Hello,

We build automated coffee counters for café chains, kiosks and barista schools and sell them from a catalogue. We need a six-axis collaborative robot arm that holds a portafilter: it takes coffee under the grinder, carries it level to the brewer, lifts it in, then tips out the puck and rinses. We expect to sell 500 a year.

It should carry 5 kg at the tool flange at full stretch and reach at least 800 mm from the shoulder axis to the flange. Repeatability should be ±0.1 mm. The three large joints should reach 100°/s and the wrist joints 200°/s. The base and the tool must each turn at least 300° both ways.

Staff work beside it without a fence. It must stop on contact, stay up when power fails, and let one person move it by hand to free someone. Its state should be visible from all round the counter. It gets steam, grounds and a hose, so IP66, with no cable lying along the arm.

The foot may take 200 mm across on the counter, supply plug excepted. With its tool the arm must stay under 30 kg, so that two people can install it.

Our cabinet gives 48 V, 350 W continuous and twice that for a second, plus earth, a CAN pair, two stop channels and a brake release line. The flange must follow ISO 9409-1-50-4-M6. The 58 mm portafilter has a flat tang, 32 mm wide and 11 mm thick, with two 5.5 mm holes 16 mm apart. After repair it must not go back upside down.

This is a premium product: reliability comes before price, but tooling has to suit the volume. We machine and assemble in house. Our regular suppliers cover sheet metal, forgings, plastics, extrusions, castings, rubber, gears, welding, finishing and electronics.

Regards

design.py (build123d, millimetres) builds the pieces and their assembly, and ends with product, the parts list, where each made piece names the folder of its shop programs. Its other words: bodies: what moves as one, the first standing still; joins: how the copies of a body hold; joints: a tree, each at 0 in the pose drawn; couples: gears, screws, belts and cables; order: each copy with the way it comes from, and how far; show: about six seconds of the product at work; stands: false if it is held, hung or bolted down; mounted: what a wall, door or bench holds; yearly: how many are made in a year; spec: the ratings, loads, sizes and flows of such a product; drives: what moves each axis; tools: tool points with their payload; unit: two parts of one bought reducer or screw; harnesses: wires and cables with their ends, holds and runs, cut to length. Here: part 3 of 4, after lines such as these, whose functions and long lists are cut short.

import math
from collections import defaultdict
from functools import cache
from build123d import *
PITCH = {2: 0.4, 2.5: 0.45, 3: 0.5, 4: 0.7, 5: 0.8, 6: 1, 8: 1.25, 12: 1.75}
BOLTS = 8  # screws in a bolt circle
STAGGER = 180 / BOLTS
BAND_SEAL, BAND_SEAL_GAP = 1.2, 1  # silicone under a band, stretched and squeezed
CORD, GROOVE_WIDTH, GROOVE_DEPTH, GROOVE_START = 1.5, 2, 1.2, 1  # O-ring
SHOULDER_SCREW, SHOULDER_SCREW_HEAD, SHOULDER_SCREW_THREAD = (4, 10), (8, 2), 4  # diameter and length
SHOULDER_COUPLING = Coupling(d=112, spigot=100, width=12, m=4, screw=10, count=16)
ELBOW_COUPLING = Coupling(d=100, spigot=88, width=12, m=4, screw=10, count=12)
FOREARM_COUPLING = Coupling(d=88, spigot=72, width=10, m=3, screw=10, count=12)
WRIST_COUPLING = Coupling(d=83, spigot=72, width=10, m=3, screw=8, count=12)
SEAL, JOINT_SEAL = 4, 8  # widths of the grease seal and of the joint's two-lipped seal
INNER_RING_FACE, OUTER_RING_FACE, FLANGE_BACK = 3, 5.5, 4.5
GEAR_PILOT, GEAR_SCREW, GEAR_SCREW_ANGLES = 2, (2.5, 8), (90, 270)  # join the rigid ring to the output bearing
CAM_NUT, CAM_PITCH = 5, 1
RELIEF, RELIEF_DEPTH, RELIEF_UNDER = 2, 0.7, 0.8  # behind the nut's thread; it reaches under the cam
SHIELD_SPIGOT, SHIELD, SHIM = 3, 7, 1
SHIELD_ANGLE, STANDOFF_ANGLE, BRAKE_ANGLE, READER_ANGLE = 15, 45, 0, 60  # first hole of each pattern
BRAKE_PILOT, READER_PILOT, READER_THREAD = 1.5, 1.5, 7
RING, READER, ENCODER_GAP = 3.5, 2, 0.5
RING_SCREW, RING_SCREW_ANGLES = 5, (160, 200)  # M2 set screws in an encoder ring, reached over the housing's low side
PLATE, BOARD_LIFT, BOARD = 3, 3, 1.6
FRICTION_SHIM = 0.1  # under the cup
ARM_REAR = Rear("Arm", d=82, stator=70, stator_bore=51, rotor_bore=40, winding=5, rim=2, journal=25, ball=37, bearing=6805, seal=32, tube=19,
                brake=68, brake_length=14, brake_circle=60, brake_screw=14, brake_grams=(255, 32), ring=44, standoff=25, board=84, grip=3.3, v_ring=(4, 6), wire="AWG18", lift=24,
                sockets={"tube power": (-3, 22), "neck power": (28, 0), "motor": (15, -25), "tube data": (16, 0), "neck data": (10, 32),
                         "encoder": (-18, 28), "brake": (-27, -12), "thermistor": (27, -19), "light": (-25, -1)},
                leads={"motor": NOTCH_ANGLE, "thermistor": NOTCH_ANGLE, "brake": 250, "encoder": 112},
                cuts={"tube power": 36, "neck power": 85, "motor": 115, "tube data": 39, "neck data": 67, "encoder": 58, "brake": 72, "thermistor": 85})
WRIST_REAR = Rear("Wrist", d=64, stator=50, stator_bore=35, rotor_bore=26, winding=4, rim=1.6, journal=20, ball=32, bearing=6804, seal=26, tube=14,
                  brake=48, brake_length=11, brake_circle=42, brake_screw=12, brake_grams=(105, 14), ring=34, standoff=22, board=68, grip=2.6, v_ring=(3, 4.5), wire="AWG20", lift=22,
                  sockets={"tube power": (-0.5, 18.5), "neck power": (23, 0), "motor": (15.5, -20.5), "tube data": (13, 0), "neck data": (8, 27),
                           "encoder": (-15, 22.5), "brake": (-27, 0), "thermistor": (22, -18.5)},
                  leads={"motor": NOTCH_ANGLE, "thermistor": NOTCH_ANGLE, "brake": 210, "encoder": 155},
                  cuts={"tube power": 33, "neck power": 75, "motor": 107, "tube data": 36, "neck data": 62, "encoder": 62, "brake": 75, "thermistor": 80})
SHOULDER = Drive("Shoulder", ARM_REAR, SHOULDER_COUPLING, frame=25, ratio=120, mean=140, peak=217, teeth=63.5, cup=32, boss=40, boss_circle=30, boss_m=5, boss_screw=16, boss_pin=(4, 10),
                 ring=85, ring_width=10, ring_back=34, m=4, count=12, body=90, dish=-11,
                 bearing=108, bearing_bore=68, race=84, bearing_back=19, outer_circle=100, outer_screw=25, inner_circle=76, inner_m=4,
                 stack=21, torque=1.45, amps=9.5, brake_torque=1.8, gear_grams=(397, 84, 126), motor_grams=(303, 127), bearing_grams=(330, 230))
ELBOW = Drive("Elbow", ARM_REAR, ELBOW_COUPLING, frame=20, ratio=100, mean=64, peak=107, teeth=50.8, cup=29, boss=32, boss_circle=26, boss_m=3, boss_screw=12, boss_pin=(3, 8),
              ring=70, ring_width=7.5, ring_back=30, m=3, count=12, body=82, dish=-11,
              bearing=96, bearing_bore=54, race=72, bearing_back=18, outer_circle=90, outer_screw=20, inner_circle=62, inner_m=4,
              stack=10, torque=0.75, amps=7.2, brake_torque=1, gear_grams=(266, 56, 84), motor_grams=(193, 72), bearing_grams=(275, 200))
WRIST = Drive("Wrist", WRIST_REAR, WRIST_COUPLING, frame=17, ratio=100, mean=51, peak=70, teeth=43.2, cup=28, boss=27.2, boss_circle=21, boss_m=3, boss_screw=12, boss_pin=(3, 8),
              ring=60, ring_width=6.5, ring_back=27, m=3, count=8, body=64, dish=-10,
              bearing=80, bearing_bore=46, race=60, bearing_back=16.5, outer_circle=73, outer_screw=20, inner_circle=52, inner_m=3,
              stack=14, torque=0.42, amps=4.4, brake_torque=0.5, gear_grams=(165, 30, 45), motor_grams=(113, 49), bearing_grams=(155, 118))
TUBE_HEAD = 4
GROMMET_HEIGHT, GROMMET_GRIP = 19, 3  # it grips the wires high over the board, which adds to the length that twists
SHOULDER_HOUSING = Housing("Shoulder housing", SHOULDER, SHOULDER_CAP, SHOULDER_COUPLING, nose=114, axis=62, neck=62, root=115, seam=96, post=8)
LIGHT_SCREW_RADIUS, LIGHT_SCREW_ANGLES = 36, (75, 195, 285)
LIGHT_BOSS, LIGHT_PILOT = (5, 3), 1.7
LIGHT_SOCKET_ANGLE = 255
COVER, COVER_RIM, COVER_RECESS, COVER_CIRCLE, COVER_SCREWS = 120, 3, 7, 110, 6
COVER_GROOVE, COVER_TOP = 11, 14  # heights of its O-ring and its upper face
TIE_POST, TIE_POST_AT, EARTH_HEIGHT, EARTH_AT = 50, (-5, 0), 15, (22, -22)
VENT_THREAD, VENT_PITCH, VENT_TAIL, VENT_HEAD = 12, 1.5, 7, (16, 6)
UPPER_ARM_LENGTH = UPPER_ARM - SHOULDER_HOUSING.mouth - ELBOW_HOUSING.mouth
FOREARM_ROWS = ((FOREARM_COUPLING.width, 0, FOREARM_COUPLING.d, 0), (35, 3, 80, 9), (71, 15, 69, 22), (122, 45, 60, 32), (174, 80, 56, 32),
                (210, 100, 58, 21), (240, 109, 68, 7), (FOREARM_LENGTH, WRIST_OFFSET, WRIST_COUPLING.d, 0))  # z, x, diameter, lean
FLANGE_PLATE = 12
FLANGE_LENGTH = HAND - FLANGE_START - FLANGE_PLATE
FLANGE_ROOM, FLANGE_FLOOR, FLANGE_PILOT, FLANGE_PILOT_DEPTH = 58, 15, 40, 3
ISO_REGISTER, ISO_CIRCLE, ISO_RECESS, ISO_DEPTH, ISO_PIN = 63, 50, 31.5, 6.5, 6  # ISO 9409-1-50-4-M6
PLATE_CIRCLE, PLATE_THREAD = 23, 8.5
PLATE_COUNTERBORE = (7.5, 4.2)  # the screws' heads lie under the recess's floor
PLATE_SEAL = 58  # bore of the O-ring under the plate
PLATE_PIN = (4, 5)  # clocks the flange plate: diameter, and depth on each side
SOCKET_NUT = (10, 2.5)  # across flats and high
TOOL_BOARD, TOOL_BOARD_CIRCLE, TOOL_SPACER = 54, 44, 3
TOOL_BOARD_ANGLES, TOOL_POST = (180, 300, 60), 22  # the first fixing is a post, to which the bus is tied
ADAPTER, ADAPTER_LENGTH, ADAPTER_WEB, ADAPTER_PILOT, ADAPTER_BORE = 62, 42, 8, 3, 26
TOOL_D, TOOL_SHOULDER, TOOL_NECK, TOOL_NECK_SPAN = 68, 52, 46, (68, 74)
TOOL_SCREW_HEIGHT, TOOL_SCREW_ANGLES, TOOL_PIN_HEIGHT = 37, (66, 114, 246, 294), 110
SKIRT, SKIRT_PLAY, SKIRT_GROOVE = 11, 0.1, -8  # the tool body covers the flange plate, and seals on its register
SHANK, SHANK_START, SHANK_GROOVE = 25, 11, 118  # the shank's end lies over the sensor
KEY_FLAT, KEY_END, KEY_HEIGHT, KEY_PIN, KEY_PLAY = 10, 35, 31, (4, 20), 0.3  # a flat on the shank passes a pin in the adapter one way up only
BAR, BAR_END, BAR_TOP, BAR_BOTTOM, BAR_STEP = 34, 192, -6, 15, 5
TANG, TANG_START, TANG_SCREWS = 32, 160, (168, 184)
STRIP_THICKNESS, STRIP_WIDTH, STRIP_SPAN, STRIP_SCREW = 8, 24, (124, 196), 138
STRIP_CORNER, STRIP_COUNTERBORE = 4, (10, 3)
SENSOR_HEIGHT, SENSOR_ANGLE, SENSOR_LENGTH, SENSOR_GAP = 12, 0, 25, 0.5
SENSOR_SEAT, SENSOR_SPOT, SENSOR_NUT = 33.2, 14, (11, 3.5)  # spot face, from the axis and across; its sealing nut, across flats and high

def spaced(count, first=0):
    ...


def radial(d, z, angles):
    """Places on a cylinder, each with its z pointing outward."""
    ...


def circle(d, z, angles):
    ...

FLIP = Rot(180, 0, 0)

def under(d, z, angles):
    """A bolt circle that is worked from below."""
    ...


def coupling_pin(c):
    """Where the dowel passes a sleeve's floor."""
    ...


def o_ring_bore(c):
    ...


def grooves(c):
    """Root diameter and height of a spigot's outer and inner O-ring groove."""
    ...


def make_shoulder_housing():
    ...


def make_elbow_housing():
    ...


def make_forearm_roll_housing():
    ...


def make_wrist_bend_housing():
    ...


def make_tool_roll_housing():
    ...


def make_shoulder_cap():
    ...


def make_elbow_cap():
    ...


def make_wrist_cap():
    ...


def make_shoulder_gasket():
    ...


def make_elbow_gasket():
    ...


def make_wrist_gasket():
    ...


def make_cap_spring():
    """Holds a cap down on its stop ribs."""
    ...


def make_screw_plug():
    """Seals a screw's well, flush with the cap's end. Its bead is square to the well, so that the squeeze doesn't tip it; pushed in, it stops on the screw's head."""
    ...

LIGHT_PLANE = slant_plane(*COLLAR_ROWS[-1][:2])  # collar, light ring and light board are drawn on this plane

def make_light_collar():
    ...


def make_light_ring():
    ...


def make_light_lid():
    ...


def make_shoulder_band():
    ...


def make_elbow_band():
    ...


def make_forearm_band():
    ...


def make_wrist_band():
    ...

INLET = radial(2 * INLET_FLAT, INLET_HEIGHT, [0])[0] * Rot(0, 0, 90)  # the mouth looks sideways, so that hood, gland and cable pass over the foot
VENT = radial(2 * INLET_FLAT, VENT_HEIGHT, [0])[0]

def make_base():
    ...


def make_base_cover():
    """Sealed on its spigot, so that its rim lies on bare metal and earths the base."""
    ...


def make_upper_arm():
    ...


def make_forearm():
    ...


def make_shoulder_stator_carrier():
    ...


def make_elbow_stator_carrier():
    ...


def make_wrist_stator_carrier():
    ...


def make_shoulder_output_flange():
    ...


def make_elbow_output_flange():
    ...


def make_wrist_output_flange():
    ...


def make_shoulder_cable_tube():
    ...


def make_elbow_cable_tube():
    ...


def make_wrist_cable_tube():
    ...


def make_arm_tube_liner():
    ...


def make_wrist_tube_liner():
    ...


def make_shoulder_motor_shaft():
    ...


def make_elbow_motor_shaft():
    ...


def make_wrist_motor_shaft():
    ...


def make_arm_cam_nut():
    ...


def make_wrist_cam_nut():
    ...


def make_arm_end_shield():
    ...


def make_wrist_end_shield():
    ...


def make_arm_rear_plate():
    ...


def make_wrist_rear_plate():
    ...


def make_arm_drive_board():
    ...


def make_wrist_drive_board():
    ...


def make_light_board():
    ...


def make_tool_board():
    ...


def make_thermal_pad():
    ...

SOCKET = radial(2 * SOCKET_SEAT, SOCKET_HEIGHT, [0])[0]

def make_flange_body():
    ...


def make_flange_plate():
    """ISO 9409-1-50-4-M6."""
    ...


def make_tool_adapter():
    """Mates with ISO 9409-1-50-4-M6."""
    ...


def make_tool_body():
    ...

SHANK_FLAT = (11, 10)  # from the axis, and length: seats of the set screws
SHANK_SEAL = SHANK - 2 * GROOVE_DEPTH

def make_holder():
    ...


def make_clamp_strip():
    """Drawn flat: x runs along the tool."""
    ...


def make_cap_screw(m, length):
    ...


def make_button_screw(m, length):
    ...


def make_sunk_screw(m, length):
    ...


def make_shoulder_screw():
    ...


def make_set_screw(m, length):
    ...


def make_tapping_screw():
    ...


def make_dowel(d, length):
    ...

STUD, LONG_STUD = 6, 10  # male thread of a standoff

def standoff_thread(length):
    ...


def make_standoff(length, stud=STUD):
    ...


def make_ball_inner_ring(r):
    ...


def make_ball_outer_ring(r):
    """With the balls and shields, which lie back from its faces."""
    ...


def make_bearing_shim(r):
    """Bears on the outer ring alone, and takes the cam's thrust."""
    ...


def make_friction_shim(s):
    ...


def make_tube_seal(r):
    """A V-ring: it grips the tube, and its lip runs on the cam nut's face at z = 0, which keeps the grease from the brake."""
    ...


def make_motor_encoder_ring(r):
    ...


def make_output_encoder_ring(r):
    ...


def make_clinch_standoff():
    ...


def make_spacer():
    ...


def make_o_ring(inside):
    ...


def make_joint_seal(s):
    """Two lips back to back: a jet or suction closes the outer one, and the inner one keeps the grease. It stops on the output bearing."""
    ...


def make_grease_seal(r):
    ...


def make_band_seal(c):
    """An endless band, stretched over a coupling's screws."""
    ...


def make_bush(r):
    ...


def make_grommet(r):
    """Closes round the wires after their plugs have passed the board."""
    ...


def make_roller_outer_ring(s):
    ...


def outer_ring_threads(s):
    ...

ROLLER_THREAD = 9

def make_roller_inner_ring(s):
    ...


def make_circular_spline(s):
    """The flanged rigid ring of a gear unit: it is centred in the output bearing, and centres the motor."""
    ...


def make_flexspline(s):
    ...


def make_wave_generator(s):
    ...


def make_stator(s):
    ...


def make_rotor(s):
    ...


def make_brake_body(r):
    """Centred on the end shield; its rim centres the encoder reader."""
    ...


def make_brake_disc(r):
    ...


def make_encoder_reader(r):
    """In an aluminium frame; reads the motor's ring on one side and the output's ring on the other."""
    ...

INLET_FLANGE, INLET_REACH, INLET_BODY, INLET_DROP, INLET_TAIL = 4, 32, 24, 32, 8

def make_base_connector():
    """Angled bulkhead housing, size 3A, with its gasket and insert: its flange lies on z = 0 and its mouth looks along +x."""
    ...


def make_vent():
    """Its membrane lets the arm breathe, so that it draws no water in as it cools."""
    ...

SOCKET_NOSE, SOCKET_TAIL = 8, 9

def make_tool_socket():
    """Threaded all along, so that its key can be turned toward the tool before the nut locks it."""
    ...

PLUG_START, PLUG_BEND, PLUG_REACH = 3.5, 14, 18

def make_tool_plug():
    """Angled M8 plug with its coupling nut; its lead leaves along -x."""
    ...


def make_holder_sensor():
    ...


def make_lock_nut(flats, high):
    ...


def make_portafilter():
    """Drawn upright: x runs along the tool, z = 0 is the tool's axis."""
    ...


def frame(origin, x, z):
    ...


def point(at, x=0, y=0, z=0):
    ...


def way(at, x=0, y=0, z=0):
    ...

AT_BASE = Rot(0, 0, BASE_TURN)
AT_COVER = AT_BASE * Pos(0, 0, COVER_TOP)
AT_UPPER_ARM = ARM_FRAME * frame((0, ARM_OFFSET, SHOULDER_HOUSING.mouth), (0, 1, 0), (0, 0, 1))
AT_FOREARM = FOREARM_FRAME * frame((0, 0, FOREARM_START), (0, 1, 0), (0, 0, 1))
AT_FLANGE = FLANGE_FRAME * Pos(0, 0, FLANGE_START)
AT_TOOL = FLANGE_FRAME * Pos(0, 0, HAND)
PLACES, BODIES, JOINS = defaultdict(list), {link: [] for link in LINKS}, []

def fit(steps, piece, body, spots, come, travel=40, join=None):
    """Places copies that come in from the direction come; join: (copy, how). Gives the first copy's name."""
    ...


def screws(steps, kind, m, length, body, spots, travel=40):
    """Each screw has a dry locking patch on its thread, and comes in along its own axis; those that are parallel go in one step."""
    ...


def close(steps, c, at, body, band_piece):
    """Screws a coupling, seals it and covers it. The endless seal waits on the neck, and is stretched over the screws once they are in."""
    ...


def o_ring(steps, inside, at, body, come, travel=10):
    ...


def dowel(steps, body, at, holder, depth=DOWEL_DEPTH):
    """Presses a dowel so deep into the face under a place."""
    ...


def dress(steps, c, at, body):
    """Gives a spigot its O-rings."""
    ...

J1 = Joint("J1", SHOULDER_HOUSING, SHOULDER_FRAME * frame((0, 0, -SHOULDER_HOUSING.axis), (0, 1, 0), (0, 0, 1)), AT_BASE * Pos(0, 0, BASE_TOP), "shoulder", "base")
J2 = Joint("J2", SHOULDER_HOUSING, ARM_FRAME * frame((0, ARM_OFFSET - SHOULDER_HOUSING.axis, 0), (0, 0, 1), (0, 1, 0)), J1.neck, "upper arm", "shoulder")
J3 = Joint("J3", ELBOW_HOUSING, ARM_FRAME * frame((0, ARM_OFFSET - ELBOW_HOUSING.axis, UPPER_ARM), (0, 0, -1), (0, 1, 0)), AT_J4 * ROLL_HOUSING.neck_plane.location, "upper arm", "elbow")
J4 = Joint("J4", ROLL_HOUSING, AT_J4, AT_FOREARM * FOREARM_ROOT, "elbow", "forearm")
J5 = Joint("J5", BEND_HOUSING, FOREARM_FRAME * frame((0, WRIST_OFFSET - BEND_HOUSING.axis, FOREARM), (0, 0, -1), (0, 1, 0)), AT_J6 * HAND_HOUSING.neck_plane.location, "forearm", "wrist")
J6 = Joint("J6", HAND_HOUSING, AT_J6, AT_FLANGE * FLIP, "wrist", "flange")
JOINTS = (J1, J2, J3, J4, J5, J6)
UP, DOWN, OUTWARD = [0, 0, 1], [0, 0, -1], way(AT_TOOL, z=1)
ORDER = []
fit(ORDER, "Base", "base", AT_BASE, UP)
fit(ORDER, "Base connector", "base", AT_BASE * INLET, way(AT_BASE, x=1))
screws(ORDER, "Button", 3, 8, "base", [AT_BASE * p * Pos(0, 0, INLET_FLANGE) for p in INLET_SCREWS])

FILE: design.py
fit(ORDER, "Vent", "base", AT_BASE * VENT, way(AT_BASE, x=1))
COVER_STEPS = []
fit(COVER_STEPS, "Base cover", "base", AT_BASE, DOWN)
BASE_POST = fit(COVER_STEPS, f"Standoff M3x{TIE_POST}", "base", AT_COVER * Pos(*TIE_POST_AT), UP)
EARTH_POST = fit(COVER_STEPS, f"Standoff M3x{EARTH_HEIGHT}", "base", AT_COVER * Pos(*EARTH_AT), UP)
screws(COVER_STEPS, "Button", 3, 6, "base", [AT_COVER * Pos(*EARTH_AT, EARTH_HEIGHT + 0.8)])  # over the earth wire's ring terminal
o_ring(COVER_STEPS, o_ring_bore(SHOULDER_COUPLING), Pos(0, 0, COVER_GROOVE), "base", UP)
ORDER += [{"group": "cover", "steps": COVER_STEPS}, {"put": ["@cover"], "from": DOWN, "travel": 75}]
screws(ORDER, "Button", 3, 8, "base", [AT_BASE * p for p in under(COVER_CIRCLE, COVER_RECESS - COVER_RIM, spaced(COVER_SCREWS))])

# arm, from the base outward
J1.mount(UP)
close(ORDER, SHOULDER_COUPLING, J1.sleeve_at, "base", "Shoulder band white")
J2.mount(J2.back)
close(ORDER, SHOULDER_COUPLING, J1.neck, "shoulder", "Shoulder band bright")
ARM_STEPS = []
fit(ARM_STEPS, "Upper arm", "upper arm", AT_UPPER_ARM, UP)
for joint in (J2, J3):
    dowel(ARM_STEPS, "upper arm", joint.neck * coupling_pin(joint.h.coupling) * FLIP, "Upper arm-1")
    dress(ARM_STEPS, joint.h.coupling, joint.neck, "upper arm")
ORDER += [{"group": "upper arm", "steps": ARM_STEPS}, {"put": ["@upper arm"], "from": way(AT_UPPER_ARM, z=1), "travel": 25}]
close(ORDER, SHOULDER_COUPLING, J2.neck, "upper arm", "Shoulder band white")
J3.mount(way(AT_UPPER_ARM, z=1), open_back=True)
close(ORDER, ELBOW_COUPLING, J3.neck, "upper arm", "Elbow band white")
J4.mount(J3.front)
close(ORDER, ELBOW_COUPLING, J4.neck, "elbow", "Elbow band bright")
fit(ORDER, "Forearm", "forearm", AT_FOREARM, J4.front, 25)
close(ORDER, FOREARM_COUPLING, J4.sleeve_at, "forearm", "Forearm band")
dowel(ORDER, "forearm", J5.neck * coupling_pin(WRIST_COUPLING) * FLIP, "Forearm-1")
dress(ORDER, WRIST_COUPLING, J5.neck, "forearm")
J5.mount(J4.front)
close(ORDER, WRIST_COUPLING, J5.neck, "forearm", "Wrist band white")
J6.mount(J5.front)
close(ORDER, WRIST_COUPLING, J6.neck, "wrist", "Wrist band bright")

# tool flange
FLANGE_STEPS = []
AT_FLOOR = AT_FLANGE * Pos(0, 0, FLANGE_LENGTH - FLANGE_FLOOR) * FLIP
AT_TOOL_BOARD = AT_FLOOR * Pos(0, 0, TOOL_SPACER)
AT_TOOL_POST, *TOOL_BOARD_SCREWS = [AT_TOOL_BOARD * p for p in circle(TOOL_BOARD_CIRCLE, BOARD, TOOL_BOARD_ANGLES)]
fit(FLANGE_STEPS, "Flange body", "flange", AT_FLANGE, OUTWARD)
fit(FLANGE_STEPS, "Spacer", "flange", [AT_FLOOR * p for p in circle(TOOL_BOARD_CIRCLE, 0, TOOL_BOARD_ANGLES)], J6.back, 50)
fit(FLANGE_STEPS, "Tool board", "flange", AT_TOOL_BOARD, J6.back, 50)
screws(FLANGE_STEPS, "Button", 3, 10, "flange", TOOL_BOARD_SCREWS, 55)
FLANGE_POST = fit(FLANGE_STEPS, "Tie post", "flange", AT_TOOL_POST, J6.back, 55)
fit(FLANGE_STEPS, "Tool socket", "flange", AT_FLANGE * SOCKET, way(AT_FLANGE, x=1), 20)
fit(FLANGE_STEPS, "Socket nut", "flange", AT_FLANGE * SOCKET, way(AT_FLANGE, x=1), 15)
fit(FLANGE_STEPS, "Dowel 4x10", "flange", AT_FLANGE * Pos(ISO_CIRCLE / 2, 0, FLANGE_LENGTH - PLATE_PIN[1]), OUTWARD, 15, ("Flange body-1", "press"))
o_ring(FLANGE_STEPS, PLATE_SEAL, AT_FLANGE * Pos(0, 0, FLANGE_LENGTH - GROOVE_DEPTH + CORD / 2), "flange", OUTWARD)
fit(FLANGE_STEPS, "Flange plate", "flange", AT_TOOL * Pos(0, 0, -FLANGE_PLATE), OUTWARD)
screws(FLANGE_STEPS, "Stainless cap", 4, 12, "flange", [AT_TOOL * p for p in circle(PLATE_CIRCLE, -ISO_DEPTH - PLATE_COUNTERBORE[1], spaced(BOLTS, STAGGER))])
ORDER += [{"group": "flange", "steps": FLANGE_STEPS}, {"put": ["@flange"], "from": OUTWARD, "travel": 25}]
close(ORDER, WRIST_COUPLING, J6.sleeve_at, "flange", "Wrist band white")

# light ring and caps
AT_LIGHT = J1.z(SHOULDER_HOUSING.seam) * LIGHT_PLANE.location


def light_ring():
    steps = []
    collar = fit(steps, "Light collar", "shoulder", AT_LIGHT, UP)
    fit(steps, "Light board", "shoulder", AT_LIGHT * Pos(0, 0, LIGHT_BOSS[1]), way(AT_LIGHT, z=1))
    fit(steps, "Tapping screw", "shoulder", [AT_LIGHT * p for p in circle(2 * LIGHT_SCREW_RADIUS, LIGHT_BOSS[1] + BOARD, LIGHT_SCREW_ANGLES)], way(AT_LIGHT, z=1))
    lens = fit(steps, "Light ring", "shoulder", AT_LIGHT, way(AT_LIGHT, z=1), 20, (collar, "glue"))
    fit(steps, "Light lid", "shoulder", J1.z(SHOULDER_HOUSING.seam), UP, 25, (lens, "glue"))
    ORDER.extend([{"group": "light", "steps": steps}, {"put": ["@light"], "from": UP, "travel": 85}])


J1.shut(light_ring)
for joint in JOINTS[1:]:
    joint.shut()

# portafilter tool
AT_BAR = AT_TOOL * frame((0, 0, 0), (0, 0, 1), (-1, 0, 0))
AT_SENSOR = AT_TOOL * radial(SHANK + 2 * SENSOR_GAP, SENSOR_HEIGHT, [SENSOR_ANGLE])[0]
fit(ORDER, "Dowel 6x12", "flange", AT_TOOL * Pos(-ISO_CIRCLE / 2, 0, -6), OUTWARD, 15, ("Flange plate-1", "press"))
ADAPTER_STEPS, BODY_STEPS, HOLDER_STEPS = [], [], []
AT_KEY = AT_TOOL * radial(2 * (KEY_FLAT + KEY_PLAY), KEY_HEIGHT, [180])[0]
fit(ADAPTER_STEPS, "Tool adapter", "flange", AT_TOOL, OUTWARD)
fit(ADAPTER_STEPS, "Dowel {}x{}".format(*KEY_PIN), "flange", AT_KEY, way(AT_KEY, z=1), 25, ("Tool adapter-1", "press"))
ORDER += [{"group": "adapter", "steps": ADAPTER_STEPS}, {"put": ["@adapter"], "from": OUTWARD, "travel": 40}]
screws(ORDER, "Stainless cap", 6, 16, "flange", [AT_TOOL * p for p in circle(ISO_CIRCLE, ADAPTER_WEB, spaced(4, 45))], 55)
fit(BODY_STEPS, "Tool body", "flange", AT_TOOL, OUTWARD)
o_ring(BODY_STEPS, ISO_REGISTER, AT_TOOL * Pos(0, 0, SKIRT_GROOVE), "flange", J6.back)
ORDER += [{"group": "tool body", "steps": BODY_STEPS}, {"put": ["@tool body"], "from": OUTWARD, "travel": 60}]
screws(ORDER, "Sealing", 3, 8, "flange", [AT_TOOL * p for p in radial(TOOL_D, TOOL_SCREW_HEIGHT, TOOL_SCREW_ANGLES)], 12)
fit(HOLDER_STEPS, "Holder", "flange", AT_TOOL, OUTWARD)
o_ring(HOLDER_STEPS, SHANK_SEAL, AT_TOOL * Pos(0, 0, SHANK_GROOVE), "flange", J6.back, 115)
ORDER += [{"group": "holder", "steps": HOLDER_STEPS}, {"put": ["@holder"], "from": OUTWARD, "travel": 125}]
screws(ORDER, "Set", 6, 16, "flange", [AT_TOOL * p for p in radial(2 * (SHANK_FLAT[0] + 16), TOOL_PIN_HEIGHT, spaced(2, 90))], 22)  # with thread sealant
fit(ORDER, "Portafilter", "flange", AT_BAR, way(AT_BAR, z=1))
fit(ORDER, "Clamp strip", "flange", AT_BAR * Pos(0, 0, -BAR_TOP), way(AT_BAR, z=1))
screws(ORDER, "Button", 5, 25, "flange", [AT_BAR * Pos(z, 0, STRIP_THICKNESS - STRIP_COUNTERBORE[1] - BAR_TOP) for z in (STRIP_SCREW, *TANG_SCREWS)])
fit(ORDER, "Holder sensor", "flange", AT_SENSOR, way(AT_SENSOR, z=1), 25)  # screwed in to the shank, and backed off half a turn
fit(ORDER, "Sensor nut", "flange", AT_TOOL * radial(2 * SENSOR_SEAT, SENSOR_HEIGHT, [SENSOR_ANGLE])[0], way(AT_SENSOR, z=1), 10)
fit(ORDER, "Tool plug", "flange", AT_FLANGE * SOCKET, way(AT_FLANGE, x=1), 10)


def copies(piece, shape):
    return [spot * shape for spot in PLACES[piece]]


if __name__ == "__main__":
    assembly = Compound(children=[
        *copies("Arm cam nut", make_arm_cam_nut()),  # Arm cam nut
        *copies("Arm drive board", make_arm_drive_board()),  # Arm drive board
        *copies("Arm end shield", make_arm_end_shield()),  # Arm end shield
        *copies("Arm rear plate", make_arm_rear_plate()),  # Arm rear plate
        *copies("Arm tube liner", make_arm_tube_liner()),  # Arm tube liner
        *copies("Base", make_base()),  # Base
        *copies("Base cover", make_base_cover()),  # Base cover
        *copies("Cap spring", make_cap_spring()),  # Cap spring
        *copies("Clamp strip", make_clamp_strip()),  # Clamp strip
        *copies("Elbow band bright", make_elbow_band()),  # Elbow band bright
        *copies("Elbow band white", make_elbow_band()),  # Elbow band white
        *copies("Elbow cable tube", make_elbow_cable_tube()),  # Elbow cable tube
        *copies("Elbow cap", make_elbow_cap()),  # Elbow cap
        *copies("Elbow gasket", make_elbow_gasket()),  # Elbow gasket
        *copies("Elbow housing", make_elbow_housing()),  # Elbow housing
        *copies("Elbow motor shaft", make_elbow_motor_shaft()),  # Elbow motor shaft
        *copies("Elbow output flange", make_elbow_output_flange()),  # Elbow output flange
        *copies("Elbow stator carrier", make_elbow_stator_carrier()),  # Elbow stator carrier
        *copies("Flange body", make_flange_body()),  # Flange body
        *copies("Flange plate", make_flange_plate()),  # Flange plate
        *copies("Forearm", make_forearm()),  # Forearm
        *copies("Forearm band", make_forearm_band()),  # Forearm band
        *copies("Forearm roll housing", make_forearm_roll_housing()),  # Forearm roll housing
        *copies("Holder", make_holder()),  # Holder
        *copies("Light board", make_light_board()),  # Light board
        *copies("Light collar", make_light_collar()),  # Light collar
        *copies("Light lid", make_light_lid()),  # Light lid
        *copies("Light ring", make_light_ring()),  # Light ring
        *copies("Screw plug", make_screw_plug()),  # Screw plug
        *copies("Shoulder band bright", make_shoulder_band()),  # Shoulder band bright
        *copies("Shoulder band white", make_shoulder_band()),  # Shoulder band white
        *copies("Shoulder cable tube", make_shoulder_cable_tube()),  # Shoulder cable tube
        *copies("Shoulder cap", make_shoulder_cap()),  # Shoulder cap
        *copies("Shoulder gasket", make_shoulder_gasket()),  # Shoulder gasket
        *copies("Shoulder housing", make_shoulder_housing()),  # Shoulder housing
        *copies("Shoulder motor shaft", make_shoulder_motor_shaft()),  # Shoulder motor shaft
        *copies("Shoulder output flange", make_shoulder_output_flange()),  # Shoulder output flange
        *copies("Shoulder stator carrier", make_shoulder_stator_carrier()),  # Shoulder stator carrier
        *copies("Thermal pad", make_thermal_pad()),  # Thermal pad
        *copies("Tool adapter", make_tool_adapter()),  # Tool adapter
        *copies("Tool board", make_tool_board()),  # Tool board
        *copies("Tool body", make_tool_body()),  # Tool body
        *copies("Tool roll housing", make_tool_roll_housing()),  # Tool roll housing
        *copies("Upper arm", make_upper_arm()),  # Upper arm
        *copies("Wrist band bright", make_wrist_band()),  # Wrist band bright
        *copies("Wrist band white", make_wrist_band()),  # Wrist band white
        *copies("Wrist bend housing", make_wrist_bend_housing()),  # Wrist bend housing
        *copies("Wrist cable tube", make_wrist_cable_tube()),  # Wrist cable tube
        *copies("Wrist cam nut", make_wrist_cam_nut()),  # Wrist cam nut

        *copies("Wrist cap", make_wrist_cap()),  # Wrist cap
        *copies("Wrist drive board", make_wrist_drive_board()),  # Wrist drive board
        *copies("Wrist end shield", make_wrist_end_shield()),  # Wrist end shield
        *copies("Wrist gasket", make_wrist_gasket()),  # Wrist gasket
        *copies("Wrist motor shaft", make_wrist_motor_shaft()),  # Wrist motor shaft
        *copies("Wrist output flange", make_wrist_output_flange()),  # Wrist output flange
        *copies("Wrist rear plate", make_wrist_rear_plate()),  # Wrist rear plate
        *copies("Wrist stator carrier", make_wrist_stator_carrier()),  # Wrist stator carrier
        *copies("Wrist tube liner", make_wrist_tube_liner()),  # Wrist tube liner
        *copies("Arm bearing shim", make_bearing_shim(ARM_REAR)),  # Arm bearing shim
        *copies("Arm encoder reader", make_encoder_reader(ARM_REAR)),  # Arm encoder reader
        *copies("Arm grease seal", make_grease_seal(ARM_REAR)),  # Arm grease seal
        *copies("Arm grommet", make_grommet(ARM_REAR)),  # Arm grommet
        *copies("Arm motor encoder ring", make_motor_encoder_ring(ARM_REAR)),  # Arm motor encoder ring
        *copies("Arm output encoder ring", make_output_encoder_ring(ARM_REAR)),  # Arm output encoder ring
        *copies("Arm tube bush", make_bush(ARM_REAR)),  # Arm tube bush
        *copies("Arm tube seal", make_tube_seal(ARM_REAR)),  # Arm tube seal
        *copies("Base connector", make_base_connector()),  # Base connector
        *copies("Elbow band seal", make_band_seal(ELBOW_COUPLING)),  # Elbow band seal
        *copies("Elbow brake body", make_brake_body(ARM_REAR)),  # Elbow brake body
        *copies("Elbow brake disc", make_brake_disc(ARM_REAR)),  # Elbow brake disc
        *copies("Elbow circular spline", make_circular_spline(ELBOW)),  # Elbow circular spline
        *copies("Elbow flexspline", make_flexspline(ELBOW)),  # Elbow flexspline
        *copies("Elbow friction shim", make_friction_shim(ELBOW)),  # Elbow friction shim
        *copies("Elbow joint seal", make_joint_seal(ELBOW)),  # Elbow joint seal
        *copies("Elbow roller bearing inner ring", make_roller_inner_ring(ELBOW)),  # Elbow roller bearing inner ring
        *copies("Elbow roller bearing outer ring", make_roller_outer_ring(ELBOW)),  # Elbow roller bearing outer ring
        *copies("Elbow rotor", make_rotor(ELBOW)),  # Elbow rotor
        *copies("Elbow stator", make_stator(ELBOW)),  # Elbow stator
        *copies("Elbow wave generator", make_wave_generator(ELBOW)),  # Elbow wave generator
        *copies("Forearm band seal", make_band_seal(FOREARM_COUPLING)),  # Forearm band seal
        *copies("Holder sensor", make_holder_sensor()),  # Holder sensor
        *copies("Portafilter", make_portafilter()),  # Portafilter
        *copies("Sensor nut", make_lock_nut(*SENSOR_NUT)),  # Sensor nut
        *copies("Shoulder band seal", make_band_seal(SHOULDER_COUPLING)),  # Shoulder band seal
        *copies("Shoulder brake body", make_brake_body(ARM_REAR)),  # Shoulder brake body
        *copies("Shoulder brake disc", make_brake_disc(ARM_REAR)),  # Shoulder brake disc
        *copies("Shoulder circular spline", make_circular_spline(SHOULDER)),  # Shoulder circular spline
        *copies("Shoulder flexspline", make_flexspline(SHOULDER)),  # Shoulder flexspline
        *copies("Shoulder friction shim", make_friction_shim(SHOULDER)),  # Shoulder friction shim
        *copies("Shoulder joint seal", make_joint_seal(SHOULDER)),  # Shoulder joint seal
        *copies("Shoulder roller bearing inner ring", make_roller_inner_ring(SHOULDER)),  # Shoulder roller bearing inner ring
        *copies("Shoulder roller bearing outer ring", make_roller_outer_ring(SHOULDER)),  # Shoulder roller bearing outer ring
        *copies("Shoulder rotor", make_rotor(SHOULDER)),  # Shoulder rotor
        *copies("Shoulder stator", make_stator(SHOULDER)),  # Shoulder stator
        *copies("Shoulder wave generator", make_wave_generator(SHOULDER)),  # Shoulder wave generator
        *copies("Socket nut", make_lock_nut(*SOCKET_NUT)),  # Socket nut
        *copies("Spacer", make_spacer()),  # Spacer
        *copies("Standoff M3x8", make_standoff(8)),  # Standoff M3x8
        *copies("Standoff M3x15", make_standoff(15)),  # Standoff M3x15
        *copies("Standoff M3x18", make_standoff(18)),  # Standoff M3x18
        *copies("Standoff M3x22", make_standoff(22)),  # Standoff M3x22
        *copies("Standoff M3x25", make_standoff(25)),  # Standoff M3x25
        *copies("Standoff M3x28", make_standoff(28)),  # Standoff M3x28
        *copies("Standoff M3x35", make_standoff(35)),  # Standoff M3x35
        *copies("Standoff M3x50", make_standoff(50)),  # Standoff M3x50
        *copies("Tie post", make_standoff(TOOL_POST, LONG_STUD)),  # Tie post
        *copies("Tool plug", make_tool_plug()),  # Tool plug
        *copies("Tool socket", make_tool_socket()),  # Tool socket
        *copies("Vent", make_vent()),  # Vent
        *copies("Wrist band seal", make_band_seal(WRIST_COUPLING)),  # Wrist band seal
        *copies("Wrist bearing shim", make_bearing_shim(WRIST_REAR)),  # Wrist bearing shim
        *copies("Wrist brake body", make_brake_body(WRIST_REAR)),  # Wrist brake body
        *copies("Wrist brake disc", make_brake_disc(WRIST_REAR)),  # Wrist brake disc
        *copies("Wrist circular spline", make_circular_spline(WRIST)),  # Wrist circular spline
        *copies("Wrist encoder reader", make_encoder_reader(WRIST_REAR)),  # Wrist encoder reader
        *copies("Wrist flexspline", make_flexspline(WRIST)),  # Wrist flexspline
        *copies("Wrist friction shim", make_friction_shim(WRIST)),  # Wrist friction shim
        *copies("Wrist grease seal", make_grease_seal(WRIST_REAR)),  # Wrist grease seal
        *copies("Wrist grommet", make_grommet(WRIST_REAR)),  # Wrist grommet
        *copies("Wrist joint seal", make_joint_seal(WRIST)),  # Wrist joint seal
        *copies("Wrist motor encoder ring", make_motor_encoder_ring(WRIST_REAR)),  # Wrist motor encoder ring
        *copies("Wrist output encoder ring", make_output_encoder_ring(WRIST_REAR)),  # Wrist output encoder ring
        *copies("Wrist roller bearing inner ring", make_roller_inner_ring(WRIST)),  # Wrist roller bearing inner ring
        *copies("Wrist roller bearing outer ring", make_roller_outer_ring(WRIST)),  # Wrist roller bearing outer ring
        *copies("Wrist rotor", make_rotor(WRIST)),  # Wrist rotor
        *copies("Wrist stator", make_stator(WRIST)),  # Wrist stator
        *copies("Wrist tube bush", make_bush(WRIST_REAR)),  # Wrist tube bush
        *copies("Wrist tube seal", make_tube_seal(WRIST_REAR)),  # Wrist tube seal
        *copies("Wrist wave generator", make_wave_generator(WRIST)),  # Wrist wave generator
        *copies("Bearing 6804 inner ring", make_ball_inner_ring(WRIST_REAR)),  # Bearing 6804 inner ring
        *copies("Bearing 6804 outer ring", make_ball_outer_ring(WRIST_REAR)),  # Bearing 6804 outer ring
        *copies("Bearing 6805 inner ring", make_ball_inner_ring(ARM_REAR)),  # Bearing 6805 inner ring
        *copies("Bearing 6805 outer ring", make_ball_outer_ring(ARM_REAR)),  # Bearing 6805 outer ring
        *copies("Button screw M3x10", make_button_screw(3, 10)),  # Button screw M3x10
        *copies("Button screw M3x6", make_button_screw(3, 6)),  # Button screw M3x6
        *copies("Button screw M3x8", make_button_screw(3, 8)),  # Button screw M3x8
        *copies("Button screw M5x25", make_button_screw(5, 25)),  # Button screw M5x25
        *copies("Cap screw M2.5x12", make_cap_screw(2.5, 12)),  # Cap screw M2.5x12
        *copies("Cap screw M3x12", make_cap_screw(3, 12)),  # Cap screw M3x12
        *copies("Cap screw M3x14", make_cap_screw(3, 14)),  # Cap screw M3x14
        *copies("Cap screw M3x20", make_cap_screw(3, 20)),  # Cap screw M3x20
        *copies("Cap screw M4x20", make_cap_screw(4, 20)),  # Cap screw M4x20
        *copies("Cap screw M4x25", make_cap_screw(4, 25)),  # Cap screw M4x25
        *copies("Cap screw M5x16", make_cap_screw(5, 16)),  # Cap screw M5x16
        *copies("Clinch standoff", make_clinch_standoff()),  # Clinch standoff
        *copies("Countersunk screw M2.5x8", make_sunk_screw(*GEAR_SCREW)),  # Countersunk screw M2.5x8
        *copies("Countersunk screw M3x10", make_sunk_screw(3, 10)),  # Countersunk screw M3x10
        *copies("Countersunk screw M3x8", make_sunk_screw(3, 8)),  # Countersunk screw M3x8
        *copies("Countersunk screw M4x10", make_sunk_screw(4, 10)),  # Countersunk screw M4x10
        *copies("Dowel 3x8", make_dowel(3, 8)),  # Dowel 3x8
        *copies("Dowel 4x10", make_dowel(4, 10)),  # Dowel 4x10
        *copies("Dowel 4x20", make_dowel(4, 20)),  # Dowel 4x20
        *copies("Dowel 6x12", make_dowel(6, 12)),  # Dowel 6x12
        *copies("O-ring 23", make_o_ring(SHANK_SEAL)),  # O-ring 23
        *copies("O-ring 58", make_o_ring(PLATE_SEAL)),  # O-ring 58
        *copies("O-ring 63", make_o_ring(ISO_REGISTER)),  # O-ring 63
        *copies("O-ring 69", make_o_ring(o_ring_bore(WRIST_COUPLING))),  # O-ring 69
        *copies("O-ring 70", make_o_ring(grooves(WRIST_COUPLING)[0][0])),  # O-ring 70
        *copies("O-ring 85", make_o_ring(o_ring_bore(ELBOW_COUPLING))),  # O-ring 85
        *copies("O-ring 86", make_o_ring(grooves(ELBOW_COUPLING)[0][0])),  # O-ring 86
        *copies("O-ring 97", make_o_ring(o_ring_bore(SHOULDER_COUPLING))),  # O-ring 97
        *copies("O-ring 98", make_o_ring(grooves(SHOULDER_COUPLING)[0][0])),  # O-ring 98
        *copies("Sealing screw M2.5x5", make_button_screw(2.5, 5)),  # Sealing screw M2.5x5
        *copies("Sealing screw M3x8", make_button_screw(3, 8)),  # Sealing screw M3x8
        *copies("Set screw M2x5", make_set_screw(2, RING_SCREW)),  # Set screw M2x5
        *copies("Set screw M6x16", make_set_screw(6, 16)),  # Set screw M6x16
        *copies("Shoulder screw", make_shoulder_screw()),  # Shoulder screw
        *copies("Stainless cap screw M4x12", make_cap_screw(4, 12)),  # Stainless cap screw M4x12
        *copies("Stainless cap screw M6x16", make_cap_screw(6, 16)),  # Stainless cap screw M6x16
        *copies("Tapping screw", make_tapping_screw()),  # Tapping screw
    ])


# ================================================================ product
WHITE, BRIGHT, WHITE_PLASTIC, WHITE_RUBBER = "#ecebe6 paint", "aluminium", "#ecebe6 plastic", "#dddcd8 rubber"
CAST = "aluminium A356"
WROUGHT, STRONG, SHEET = "aluminium 6061-T6", "aluminium 7075-T6", "aluminium 5052-H32"
FREE_CUTTING, ACETAL = "free-cutting steel 11SMnPb30", "acetal (POM)"
PIECES = {}


def made(name, material, finish, **more):
    PIECES[name] = {"folder": name.lower().replace(" ", "_"), "material": material, "finish": finish, **more}


def bought(name, what, material, finish, grams, **more):
    PIECES[name] = {"bought": what, "material": material, "finish": finish, "grams": grams, **more}


def thread(male, d, start, end, at=Location(), pitch=None):
    return {"male": male, "d": d, "pitch": pitch or PITCH[d], "from": point(at, z=start), "to": point(at, z=end)}


for name in ("Upper arm", "Forearm", *(j.h.name for j in JOINTS)):
    made(name, CAST, WHITE)
made("Base", CAST, "#b8babc paint")
made("Base cover", WROUGHT, BRIGHT)
for name in ("Light collar", "Light lid", "Shoulder cap", "Elbow cap", "Wrist cap"):
    made(name, "PC-ABS", WHITE_PLASTIC)
made("Light ring", "PC", "#8db8ee plastic")
made("Cap spring", "spring steel", "zinc steel")
made("Screw plug", "silicone", WHITE_RUBBER)
made("Thermal pad", "silicone", "grey rubber")
made("Forearm band", SHEET, WHITE)
for name in ("Arm drive board", "Wrist drive board", "Light board", "Tool board"):
    made(name, "FR4", "green")
for name in ("Flange body", "Tool adapter", "Holder"):
    made(name, WROUGHT, BRIGHT)
made("Flange plate", STRONG, BRIGHT)
made("Tool body", WROUGHT, "black anodised")
made("Clamp strip", WROUGHT, "black anodised")

for s in (SHOULDER, ELBOW, WRIST):
    made(f"{s.name} gasket", "foam", WHITE_RUBBER)  # closed-cell silicone sponge
    made(f"{s.name} band white", SHEET, WHITE)
    made(f"{s.name} band bright", SHEET, BRIGHT)
    made(f"{s.name} stator carrier", WROUGHT, BRIGHT)
    made(f"{s.name} output flange", STRONG, "dark grey anodised")
    made(f"{s.name} motor shaft", "alloy steel 42CrMo4", "bright steel", threads=[thread(True, s.rear.nose, s.shaft_front, s.cam_seat - RELIEF, pitch=CAM_PITCH)])
    made(f"{s.name} cable tube", "stainless steel 303", "stainless steel")
    gear = f"strain wave reducer, high-torque cup set {s.frame} with the flanged rigid ring of a gear unit, {s.ratio} to 1, {s.mean} N m mean, {s.peak} N m peak, cam bored and boss drilled to order"
    for part, grams in zip(("circular spline", "flexspline", "wave generator"), s.gear_grams):
        bought(f"{s.name} {part}", gear, "alloy steel", "bright steel", grams)
    bought(f"{s.name} friction shim", f"diamond-coated friction shim {s.rear.hub + 0.5} x {s.boss} x {FRICTION_SHIM}, friction 0.6, cut to order", "steel", "grey steel", round(s.boss ** 2 / 2400, 1))
    motor = f"frameless torque motor {s.rear.stator} x {s.stack}, bore {s.rear.rotor_bore}, {s.torque} N m, 48 V {s.amps} A, with a 10k thermistor in its winding"
    bought(f"{s.name} stator", motor, "laminated silicon steel, potted copper", "copper", s.motor_grams[0])
    bought(f"{s.name} rotor", motor, "steel ring with neodymium magnets", "nickel", s.motor_grams[1])
    r = s.rear
    brake = f"spring-applied brake {s.brake_torque} N m, 48 V 5 W, hollow, {r.brake} x {r.brake_length}"
    bought(f"{s.name} brake body", brake, "steel", "blackened steel", r.brake_grams[0],
           threads=[thread(False, 2.5, 0, -READER_THREAD, at) for at in circle(r.brake_circle, r.brake_length, spaced(3, READER_ANGLE))])
    bought(f"{s.name} brake disc", brake, "steel", "blackened steel", r.brake_grams[1])
    roller = f"crossed roller bearing with bolt holes, {s.bearing_bore} x {s.bearing} x {s.bearing_back - INNER_RING_FACE}, made to order"
    bought(f"{s.name} roller bearing outer ring", roller, "bearing steel", "bright steel", s.bearing_grams[0],
           threads=[thread(False, m, 0, JOINT_SEAL - s.bearing_back, at) for m, spots in outer_ring_threads(s) for at in spots])
    bought(f"{s.name} roller bearing inner ring", roller, "bearing steel", "bright steel", s.bearing_grams[1],
           threads=[thread(False, s.inner_m, 0, ROLLER_THREAD, at) for at in circle(s.inner_circle, INNER_RING_FACE, spaced(BOLTS))])
    bought(f"{s.name} joint seal", f"rotary seal with two opposed lips {s.track} x {s.bearing} x {JOINT_SEAL}, food grade, made to order", "rubber FKM", "dark grey rubber", round(s.bearing / 9))

for name, c in (("Shoulder", SHOULDER_COUPLING), ("Elbow", ELBOW_COUPLING), ("Forearm", FOREARM_COUPLING), ("Wrist", WRIST_COUPLING)):
    bought(f"{name} band seal", f"endless flat sealing band {c.width} x {BAND_SEAL}, food grade, 15% under size for a {c.sleeve} mm seat, punched for two screws", "silicone", WHITE_RUBBER,
           round(c.sleeve * c.width / 230, 1))

for r in (ARM_REAR, WRIST_REAR):
    made(f"{r.name} end shield", WROUGHT, BRIGHT)
    made(f"{r.name} rear plate", SHEET, BRIGHT)
    made(f"{r.name} cam nut", FREE_CUTTING, "bright steel", threads=[thread(False, r.nose, 0, CAM_NUT, pitch=CAM_PITCH)])
    made(f"{r.name} tube liner", ACETAL, "white plastic")
    for part in ("outer", "inner"):
        PIECES[f"Bearing {r.bearing} {part} ring"] = {"bought": f"BEARING {r.bearing}"}
    bought(f"{r.name} grease seal", f"rotary lip seal {r.journal} x {r.seal} x {SEAL}", "rubber FKM", "brown rubber", 2)
    bought(f"{r.name} bearing shim", f"bearing shim for a {r.ball} mm seat, about {SHIM} thick, chosen for 0.03 of end play", "steel", "bright steel", 2)
    bought(f"{r.name} tube seal", f"V-ring, form A, for a {r.tube} mm shaft", "rubber FKM", "brown rubber", 1)
    bought(f"{r.name} grommet", f"slit sleeve grommet {GROMMET_HEIGHT} high, bore {r.grip}, hole {r.tube_bore}, panel {BOARD}", "silicone", "black rubber", 2.5)
    for kind, seat, bits in (("motor", r.ring_seat, 17), ("output", r.tube_tail, 19)):
        bought(f"{r.name} {kind} encoder ring", f"magnetic encoder ring {r.ring}, bore {seat}, tapped for two set screws, absolute {bits} bit", "stainless steel", "dark grey steel",
               round((r.ring ** 2 - seat ** 2) / 48), threads=[thread(False, 2, 0, (seat - r.ring) / 2, at) for at in radial(r.ring, RING / 2, RING_SCREW_ANGLES)])
    bought(f"{r.name} encoder reader", f"two-sided encoder reader {r.brake} in an aluminium frame, with a non-volatile turn counter, BiSS-C with 3.3 V logic, 5 V 0.2 A",
           "aluminium", "black anodised", round(r.brake ** 2 / 130))
    bought(f"{r.name} tube bush", f"flanged polymer bush {r.tube_tail} x {r.bush} x {PLATE + 1}", ACETAL, "#d9cf9a plastic", 0.5)

for inside in (*(root for c in (SHOULDER_COUPLING, ELBOW_COUPLING, WRIST_COUPLING) for root, _ in grooves(c)), ISO_REGISTER, PLATE_SEAL, SHANK_SEAL):
    PIECES[f"O-ring {inside:.0f}"] = {"bought": f"ORING {inside:g}x{CORD}", "material": "rubber FKM"}  # as fitted: on a spigot the stock ring is 0.6 smaller
for name in PLACES:
    kind, _, size = name.rpartition(" ")
    if standard := {"Cap screw": "ISO4762", "Stainless cap screw": "ISO4762", "Button screw": "ISO7380", "Countersunk screw": "ISO10642", "Set screw": "ISO4026", "Dowel": "ISO2338"}.get(kind):
        PIECES[name] = {"bought": f"{standard} {size}", "finish": "blackened steel" if kind == "Cap screw" else "stainless steel"}
    elif kind == "Standoff":
        length = int(size[3:])
        bought(name, f"hexagon standoff M3 x {length}, male and female, 5 across flats", "steel", "zinc steel", round(0.16 * length, 1),
               threads=[thread(True, 3, 0, -STUD), thread(False, 3, length, length - standoff_thread(length))])
PIECES["Clinch standoff"] = {"bought": "STANDOFF M3x6"}
PIECES["Tapping screw"] = {"bought": "TAPPING 2.2x6.5"}
bought("Tie post", f"hexagon standoff M3 x {TOOL_POST}, with a {LONG_STUD} mm stud, 5 across flats", "steel", "zinc steel", 3.7, threads=[thread(True, 3, 0, -LONG_STUD)])
for m, length, grams in ((2.5, 5, 0.3), (3, 8, 0.6)):
    bought(f"Sealing screw M{m}x{length}", f"button head sealing screw M{m} x {length}, with a silicone ring under its head", "stainless steel", "stainless steel", grams,
           threads=[thread(True, m, 0, -length)])
bought("Shoulder screw", "low-head shoulder screw, shoulder {} x {}, short M3 thread".format(*SHOULDER_SCREW), "stainless steel", "stainless steel", 1.8,
       threads=[thread(True, 3, 0, -SHOULDER_SCREW_THREAD)])
bought("Vent", "screw-in membrane vent M12 x 1.5 with its seal, IP68, 4 l/min at 7 kPa", "PA6", "grey plastic", 2, threads=[thread(True, VENT_THREAD, 0, -VENT_TAIL, pitch=VENT_PITCH)])
bought("Socket nut", "thin sealing lock nut M8 x 1, with a polymer ring", "brass", "nickel", 1, threads=[thread(False, 8, 0, SOCKET_NUT[1], pitch=1)])
bought("Sensor nut", "sealing lock nut M8 x 1, with a polymer ring", "stainless steel", "blackened steel", 1.5, threads=[thread(False, 8, 0, SENSOR_NUT[1], pitch=1)])
bought("Spacer", f"spacer sleeve 3.2 x 6 x {TOOL_SPACER}", "aluminium", BRIGHT, 0.2)
bought("Base connector", "heavy-duty connector, size 3A: angled bulkhead housing with gasket and locking lever, insert 7 + PE, 10 A, IP67", "zinc", "dark grey paint", 70)
bought("Tool socket", "M8 panel socket, positionable, 8 poles, 1.5 A, IP67", "brass", "nickel", 5, threads=[thread(True, 8, SOCKET_NOSE, -SOCKET_TAIL, pitch=1)])
bought("Tool plug", "M8 angled plug, 8 poles, IP67", "TPU", "black plastic", 6, threads=[thread(False, 8, PLUG_START, SOCKET_NOSE, pitch=1)])
bought("Holder sensor", "inductive proximity sensor M8, flush, 2 mm on any metal, 24 V 10 mA, IP67", "stainless steel", "blackened steel", 8, threads=[thread(True, 8, SENSOR_LENGTH, 0, pitch=1)])
bought("Portafilter", "espresso portafilter 58 mm with a flat tang", "stainless steel", "chrome", 560, prop=True)

# Supply: 48 V, 7.5 A without end and 15 A for the second of a fast move, from the control cabinet, which has the 8 A slow fuse and the braking resistor.
# The bus (+48V, GND and earth; CAN, two stop channels and the brake release) runs from board to board through each joint's tube.
# As far as J4 it is AWG18, and AWG20 (8.8 A) through J2; behind the 5 A fuse at each wrist board's inlet it is AWG20, and AWG22 (6.6 A) through J5 and J6.
# Through the joints the wires lie loose. A full turn twists them on 155 mm in J2 and 135 mm in J5 and J6: 2320 and 2670 degrees a metre, of the 2550 and 2990 that they bear.
# Earth crosses each board as a plane, and reaches the housing by the posts.
# Behind its 1 A fuse each drive board makes 12 V 0.6 A for its gate drivers, 5 V 0.6 A for its encoder (and on J1 the light ring), and 3.3 V.
# Sockets: motor J3, of another family than the bus's; both encoders J6; brake, 48 V 0.1 A, J7; the winding's thermistor J8; light ring J9 of the first board.
# Either stop channel, or a board's monitor, closes the brake within 20 ms; the motor holds for 50 ms more, until its gate supply is spent.
# While the release button on the cabinet is held, one brake at a time opens with the bridges dead, so that one person can move the arm.
# The tool board makes 24 V 1 A, behind a resettable fuse, for the tool socket, where the holder's sensor plugs in.
HARNESSES = []
BESIDE_BOARD = 4  # from the board's edge to the leads that pass it
LOW_LIFT = 15  # of fine wires over the board
GROMMET_LIFT = GROMMET_HEIGHT + 6  # of the wires that leave a grommet
TIE_REACH = 5  # from a post's axis to the bundle tied to it
POWER_NETS = (("+48V", "red"), ("GND", "black"), ("PE", "green-yellow"))
DATA_NETS = (("CAN_H", "white"), ("CAN_L", "blue"), ("STO_A", "orange"), ("STO_B", "violet"), ("RELEASE", "grey"))
ENCODER_NETS = (("+5V", "red"), ("GND", "black"), ("CLOCK1", "white"), ("DATA1", "green"), ("CLOCK2", "yellow"), ("DATA2", "blue"))
LIGHT_NETS = (("+5V", "red"), ("GND", "black"), ("LIGHT", "white"))
TOOL_NETS = (("+24V", "brown"), ("GND", "blue"), ("IN1", "black"), ("IN2", "white"), ("OUT1", "grey"), ("OUT2", "pink"))
PLUGS = ("power", "data")
MOTOR_CONTACTS = {"AWG18": 8.5, "AWG20": 5}  # amps of a Micro-Fit terminal on that wire


def around(at, r, angle, z):
    return point(at * Rot(0, 0, angle), r, 0, z)


def wires(nets, start, end, size, amps):
    return [[net, f"{start}.{pin}", f"{end}.{pin}", f"{size} PTFE {colour}", 0 if net == "PE" else amps] for pin, (net, colour) in enumerate(nets, 1)]


def harness(name, after, ends, holds, runs, **cores):
    HARNESSES.append({"name": name, "after": after, "ends": ends, "holds": holds, "runs": runs, **cores})


def over_edge(j, socket, angle, lift):
    """From beside a board, at that angle, up and over to a socket."""
    s, (x, y) = j.h.drive, j.h.drive.rear.sockets[socket]
    edge = Vector(s.rear.board / 2 + BESIDE_BOARD, 0).rotate(Axis.Z, angle)
    return [point(j.at, edge.X, edge.Y, s.board), point(j.at, (edge.X + x) / 2, (edge.Y + y) / 2, s.board_top + lift)]


def lead(j, socket, ref, unit, r, z, lift, nets, size, amps, pitch, contact=None):
    """The wires that a motor, brake or encoder comes with."""
    rear = j.h.drive.rear
    angle = rear.leads[socket]
    side = j.at * Rot(0, 0, angle)
    ends = {"unit": {"on": unit, "by": "lead", "at": point(side, r, 0, z), "out": way(side, x=1), "row": way(side, y=1), "pitch": pitch},
            "plug": {"board": j.board, "ref": ref, "after": j.board, **({"amps": contact} if contact else {})}}
    route = [point(side, rear.board / 2 + BESIDE_BOARD - 1, 0, z + 3), *over_edge(j, socket, angle, lift)]
    harness(f"{j.name} {socket}", unit, ends, {}, [["unit", rear.cuts[socket], *route, "plug"]], wires=wires(nets, "unit", "plug", size, amps))


for j in JOINTS:
    s, r = j.h.drive, j.h.drive.rear
    phases, winding = (("U", "brown"), ("V", "black"), ("W", "grey")), r.stator / 2 - r.rim
    lead(j, "motor", "J3", j.stator, winding, s.stack_back + 1.5, r.lift, phases, r.wire, round(s.amps / math.sqrt(2), 1), 2, MOTOR_CONTACTS[r.wire])
    lead(j, "thermistor", "J8", j.stator, winding, s.stack_back + r.winding - 0.6, LOW_LIFT, (("T_MOTOR", "white"), ("GND", "black")), "AWG28", 0.01, 0.9)
    lead(j, "brake", "J7", j.brake, r.brake / 2, s.shield + 3, LOW_LIFT, (("AUX_48V", "red"), ("BRAKE", "blue")), "AWG26", 0.1, 1.2)
    lead(j, "encoder", "J6", j.reader, r.brake / 2, s.brake_back + 2, LOW_LIFT, ENCODER_NETS, "AWG28", 0.2, 0.9)


def board_side(j, side, tag, after=None):
    """Plugs, hold and their two runs at one end of a bus cable, and the points by which the cable leaves the joint."""
    s, r, step = j.h.drive, j.h.drive.rear, {"after": after} if after else {}
    refs = {"tube": ("J1", "J4"), "neck": ("J2", "J5")}[side]
    if side == "tube":
        hold = {"by": j.grommet, "at": point(j.at, z=s.board_top + GROMMET_HEIGHT - GROMMET_GRIP / 2), "along": j.back, "after": j.grommet}
        routes = [[point(j.at, *(v / 2 for v in r.sockets[f"tube {kind}"]), s.board_top + GROMMET_LIFT)] for kind in PLUGS]
        onward = [point(j.at, z=s.wall), point(j.at, z=s.dish - TUBE_HEAD)]
    else:  # tied while the post is still in the open, and plugged once plate and board are on
        hold = {"tie": j.tie_post, "at": around(j.at, r.circle / 2 + TIE_REACH, STANDOFF_ANGLE, s.shield + 6), "along": j.back, **step}
        step = {"after": j.last_post}
        routes = [over_edge(j, f"neck {kind}", STANDOFF_ANGLE + turn, lift) for kind, turn, lift in zip(PLUGS, (-5, 3), (r.lift, LOW_LIFT))]
        onward = [around(j.at, r.d / 2 + 5, STANDOFF_ANGLE / 2, j.h.axis + 8)]
    ends = {f"{kind} {tag}": {"board": j.board, "ref": ref, "keyed": f"labelled {side}", **step} for kind, ref in zip(PLUGS, refs)}
    return ends, {tag: hold}, [[tag, r.cuts[f"{side} {kind}"], *route, f"{kind} {tag}"] for kind, route in zip(PLUGS, routes)], onward


def bus_wires(size, amps, data=DATA_NETS, fused=False):
    """Fine-stranded, to bear the joints' twist. fused: they end before a board's inlet fuse."""
    power = (("+48V>FEED_48V", "red"), *POWER_NETS[1:]) if fused else POWER_NETS
    return wires(power, "power in", "power out", f"{size} flex", amps) + wires(data, "data in", "data out", "AWG26 flex", 0.05)


def bus(name, after, first, second, length, cores, between=(), **cover):
    """Only the CAN pair is twisted. The wires lie loose side by side, and are gripped with the joint in the middle of its travel."""
    trunk = {"via": ["in", length, *first[3], *between, *reversed(second[3]), "out"], **cover}
    branches = [{"via": run, "cover": "twisted"} if run[-1].startswith("data") else run for run in (*first[2], *second[2])]
    harness(name, after, first[0] | second[0], first[1] | second[1], [trunk, *branches], wires=cores)


AT_INLET = AT_BASE * INLET * Pos(0, 0, -INLET_TAIL)
BASE_SIDE = ({**{f"{kind} in": {"on": "Base connector-1", "by": "solder", "at": point(AT_INLET, y=y), "out": way(AT_INLET, z=-1), "row": way(AT_INLET, x=1), "pitch": pitch}
                 for kind, y, pitch in zip(PLUGS, (-4, 4), (4, 2.5))},
              "earth": {"on": EARTH_POST, "by": "ring M3", "at": point(AT_COVER, *EARTH_AT, EARTH_HEIGHT), "out": way(AT_COVER, x=-1), "row": UP, "after": EARTH_POST}},
             {"in": {"tie": BASE_POST, "at": point(AT_COVER, z=TIE_POST - 10), "along": UP, "after": BASE_POST}},
             [["in", 130, point(AT_COVER, 15, 2, 18), point(AT_COVER, 30, 0, 70), "power in"], ["in", 130, point(AT_COVER, 10, 8, 24), point(AT_COVER, 24, 8, 85), "data in"],
              ["in", 55, point(AT_COVER, -1, -10, 18), "earth"]], [])
FLANGE_SIDE = ({f"{kind} out": {"board": "Tool board-1", "ref": ref} for kind, ref in zip(PLUGS, ("J1", "J2"))},
               {"out": {"tie": FLANGE_POST, "at": point(AT_TOOL_POST, -TIE_REACH, 0, 12), "along": way(AT_TOOL_BOARD, y=-1)}},
               [["out", 38, point(AT_TOOL_BOARD, -7, -13, 24), "power out"], ["out", 30, point(AT_TOOL_BOARD, -14, -16, 16), "data out"]],
               [point(AT_TOOL_BOARD, -13, 13, 14), point(AT_TOOL_BOARD, 1, 13, 17)])
IN_UPPER_ARM = [point(AT_UPPER_ARM, 10, 0, z) for z in (0, UPPER_ARM_LENGTH)]

IN_FOREARM = [point(AT_FOREARM, x, 0, z) for z, x, _, _ in FOREARM_ROWS[2::2]]
EARTH_WIRE = ["PE", "power in.3", "earth.1", "AWG18 PTFE green-yellow", 0]
bus("Base to J1", "Base connector-1", BASE_SIDE, board_side(J1, "tube", "out", "@J1"), 268, [*bus_wires("AWG18", 7.5), EARTH_WIRE])
bus("J1 to J2", J1.tie_post, board_side(J1, "neck", "in"), board_side(J2, "tube", "out", "@J2"), 228, bus_wires("AWG20", 6.5))
bus("J2 to J3", J2.tie_post, board_side(J2, "neck", "in"), board_side(J3, "neck", "out", "@J3"), 390, bus_wires("AWG18", 5), IN_UPPER_ARM, cover="braid")
bus("J3 to J4", J4.tie_post, board_side(J3, "tube", "in", "@J4"), board_side(J4, "neck", "out"), 213, bus_wires("AWG18", 3.5, fused=True))
bus("J4 to J5", J5.tie_post, board_side(J4, "tube", "in", "@J5"), board_side(J5, "neck", "out"), 480, bus_wires("AWG20", 2.5, fused=True), IN_FOREARM)
bus("J5 to J6", J6.tie_post, board_side(J5, "tube", "in", "@J6"), board_side(J6, "neck", "out"), 193, bus_wires("AWG22", 1.5, fused=True))
bus("J6 to flange", FLANGE_POST, board_side(J6, "tube", "in", "@flange"), FLANGE_SIDE, 193, bus_wires("AWG22", 0.6, DATA_NETS[:2]))
harness("Light ring", "@J2", {"drive": {"board": J1.board, "ref": "J9"}, "light": {"board": "Light board-1", "ref": "J1"}}, {},
        [["drive", 78, around(AT_LIGHT, 19, 160, 3), around(AT_LIGHT, 13, 120, 5), around(AT_LIGHT, 4, 0, 6), around(AT_LIGHT, 13, LIGHT_SOCKET_ANGLE, 6), "light"]],
        wires=wires(LIGHT_NETS, "drive", "light", "AWG28", 0.3))
AT_SOCKET = AT_FLANGE * SOCKET
harness("Tool socket", "Tool socket-1",
        {"board": {"board": "Tool board-1", "ref": "J3", "fitted_in_place": True},
         "socket": {"on": "Tool socket-1", "by": "lead", "at": point(AT_SOCKET, z=-SOCKET_TAIL), "out": way(AT_SOCKET, z=-1), "row": way(AT_SOCKET, y=1), "pitch": 1}}, {},
        [["board", 23, "socket"]], wires=wires(TOOL_NETS, "board", "socket", "AWG26", 1))
harness("Holder sensor", "Tool plug-1",
        {"plug": {"on": "Tool socket-1", "drawn": "Tool plug-1", "by": "M8 8", "at": point(AT_SOCKET, -PLUG_REACH, 0, PLUG_BEND), "out": way(AT_SOCKET, x=-1)},
         "sensor": {"on": "Holder sensor-1", "by": "lead", "at": point(AT_SENSOR, z=SENSOR_LENGTH), "out": way(AT_SENSOR, z=1)}}, {},
        [["plug", 70, point(AT_TOOL, 62, 0, 4), "sensor"]],
        cables=[{"kind": "3x0.14 black sensor cable", "d": 3, "from": "plug", "to": "sensor",
                 "cores": [[net, str(pin), str(pin), colour, 0.02] for pin, (net, colour) in enumerate(TOOL_NETS[:3], 1)]}])
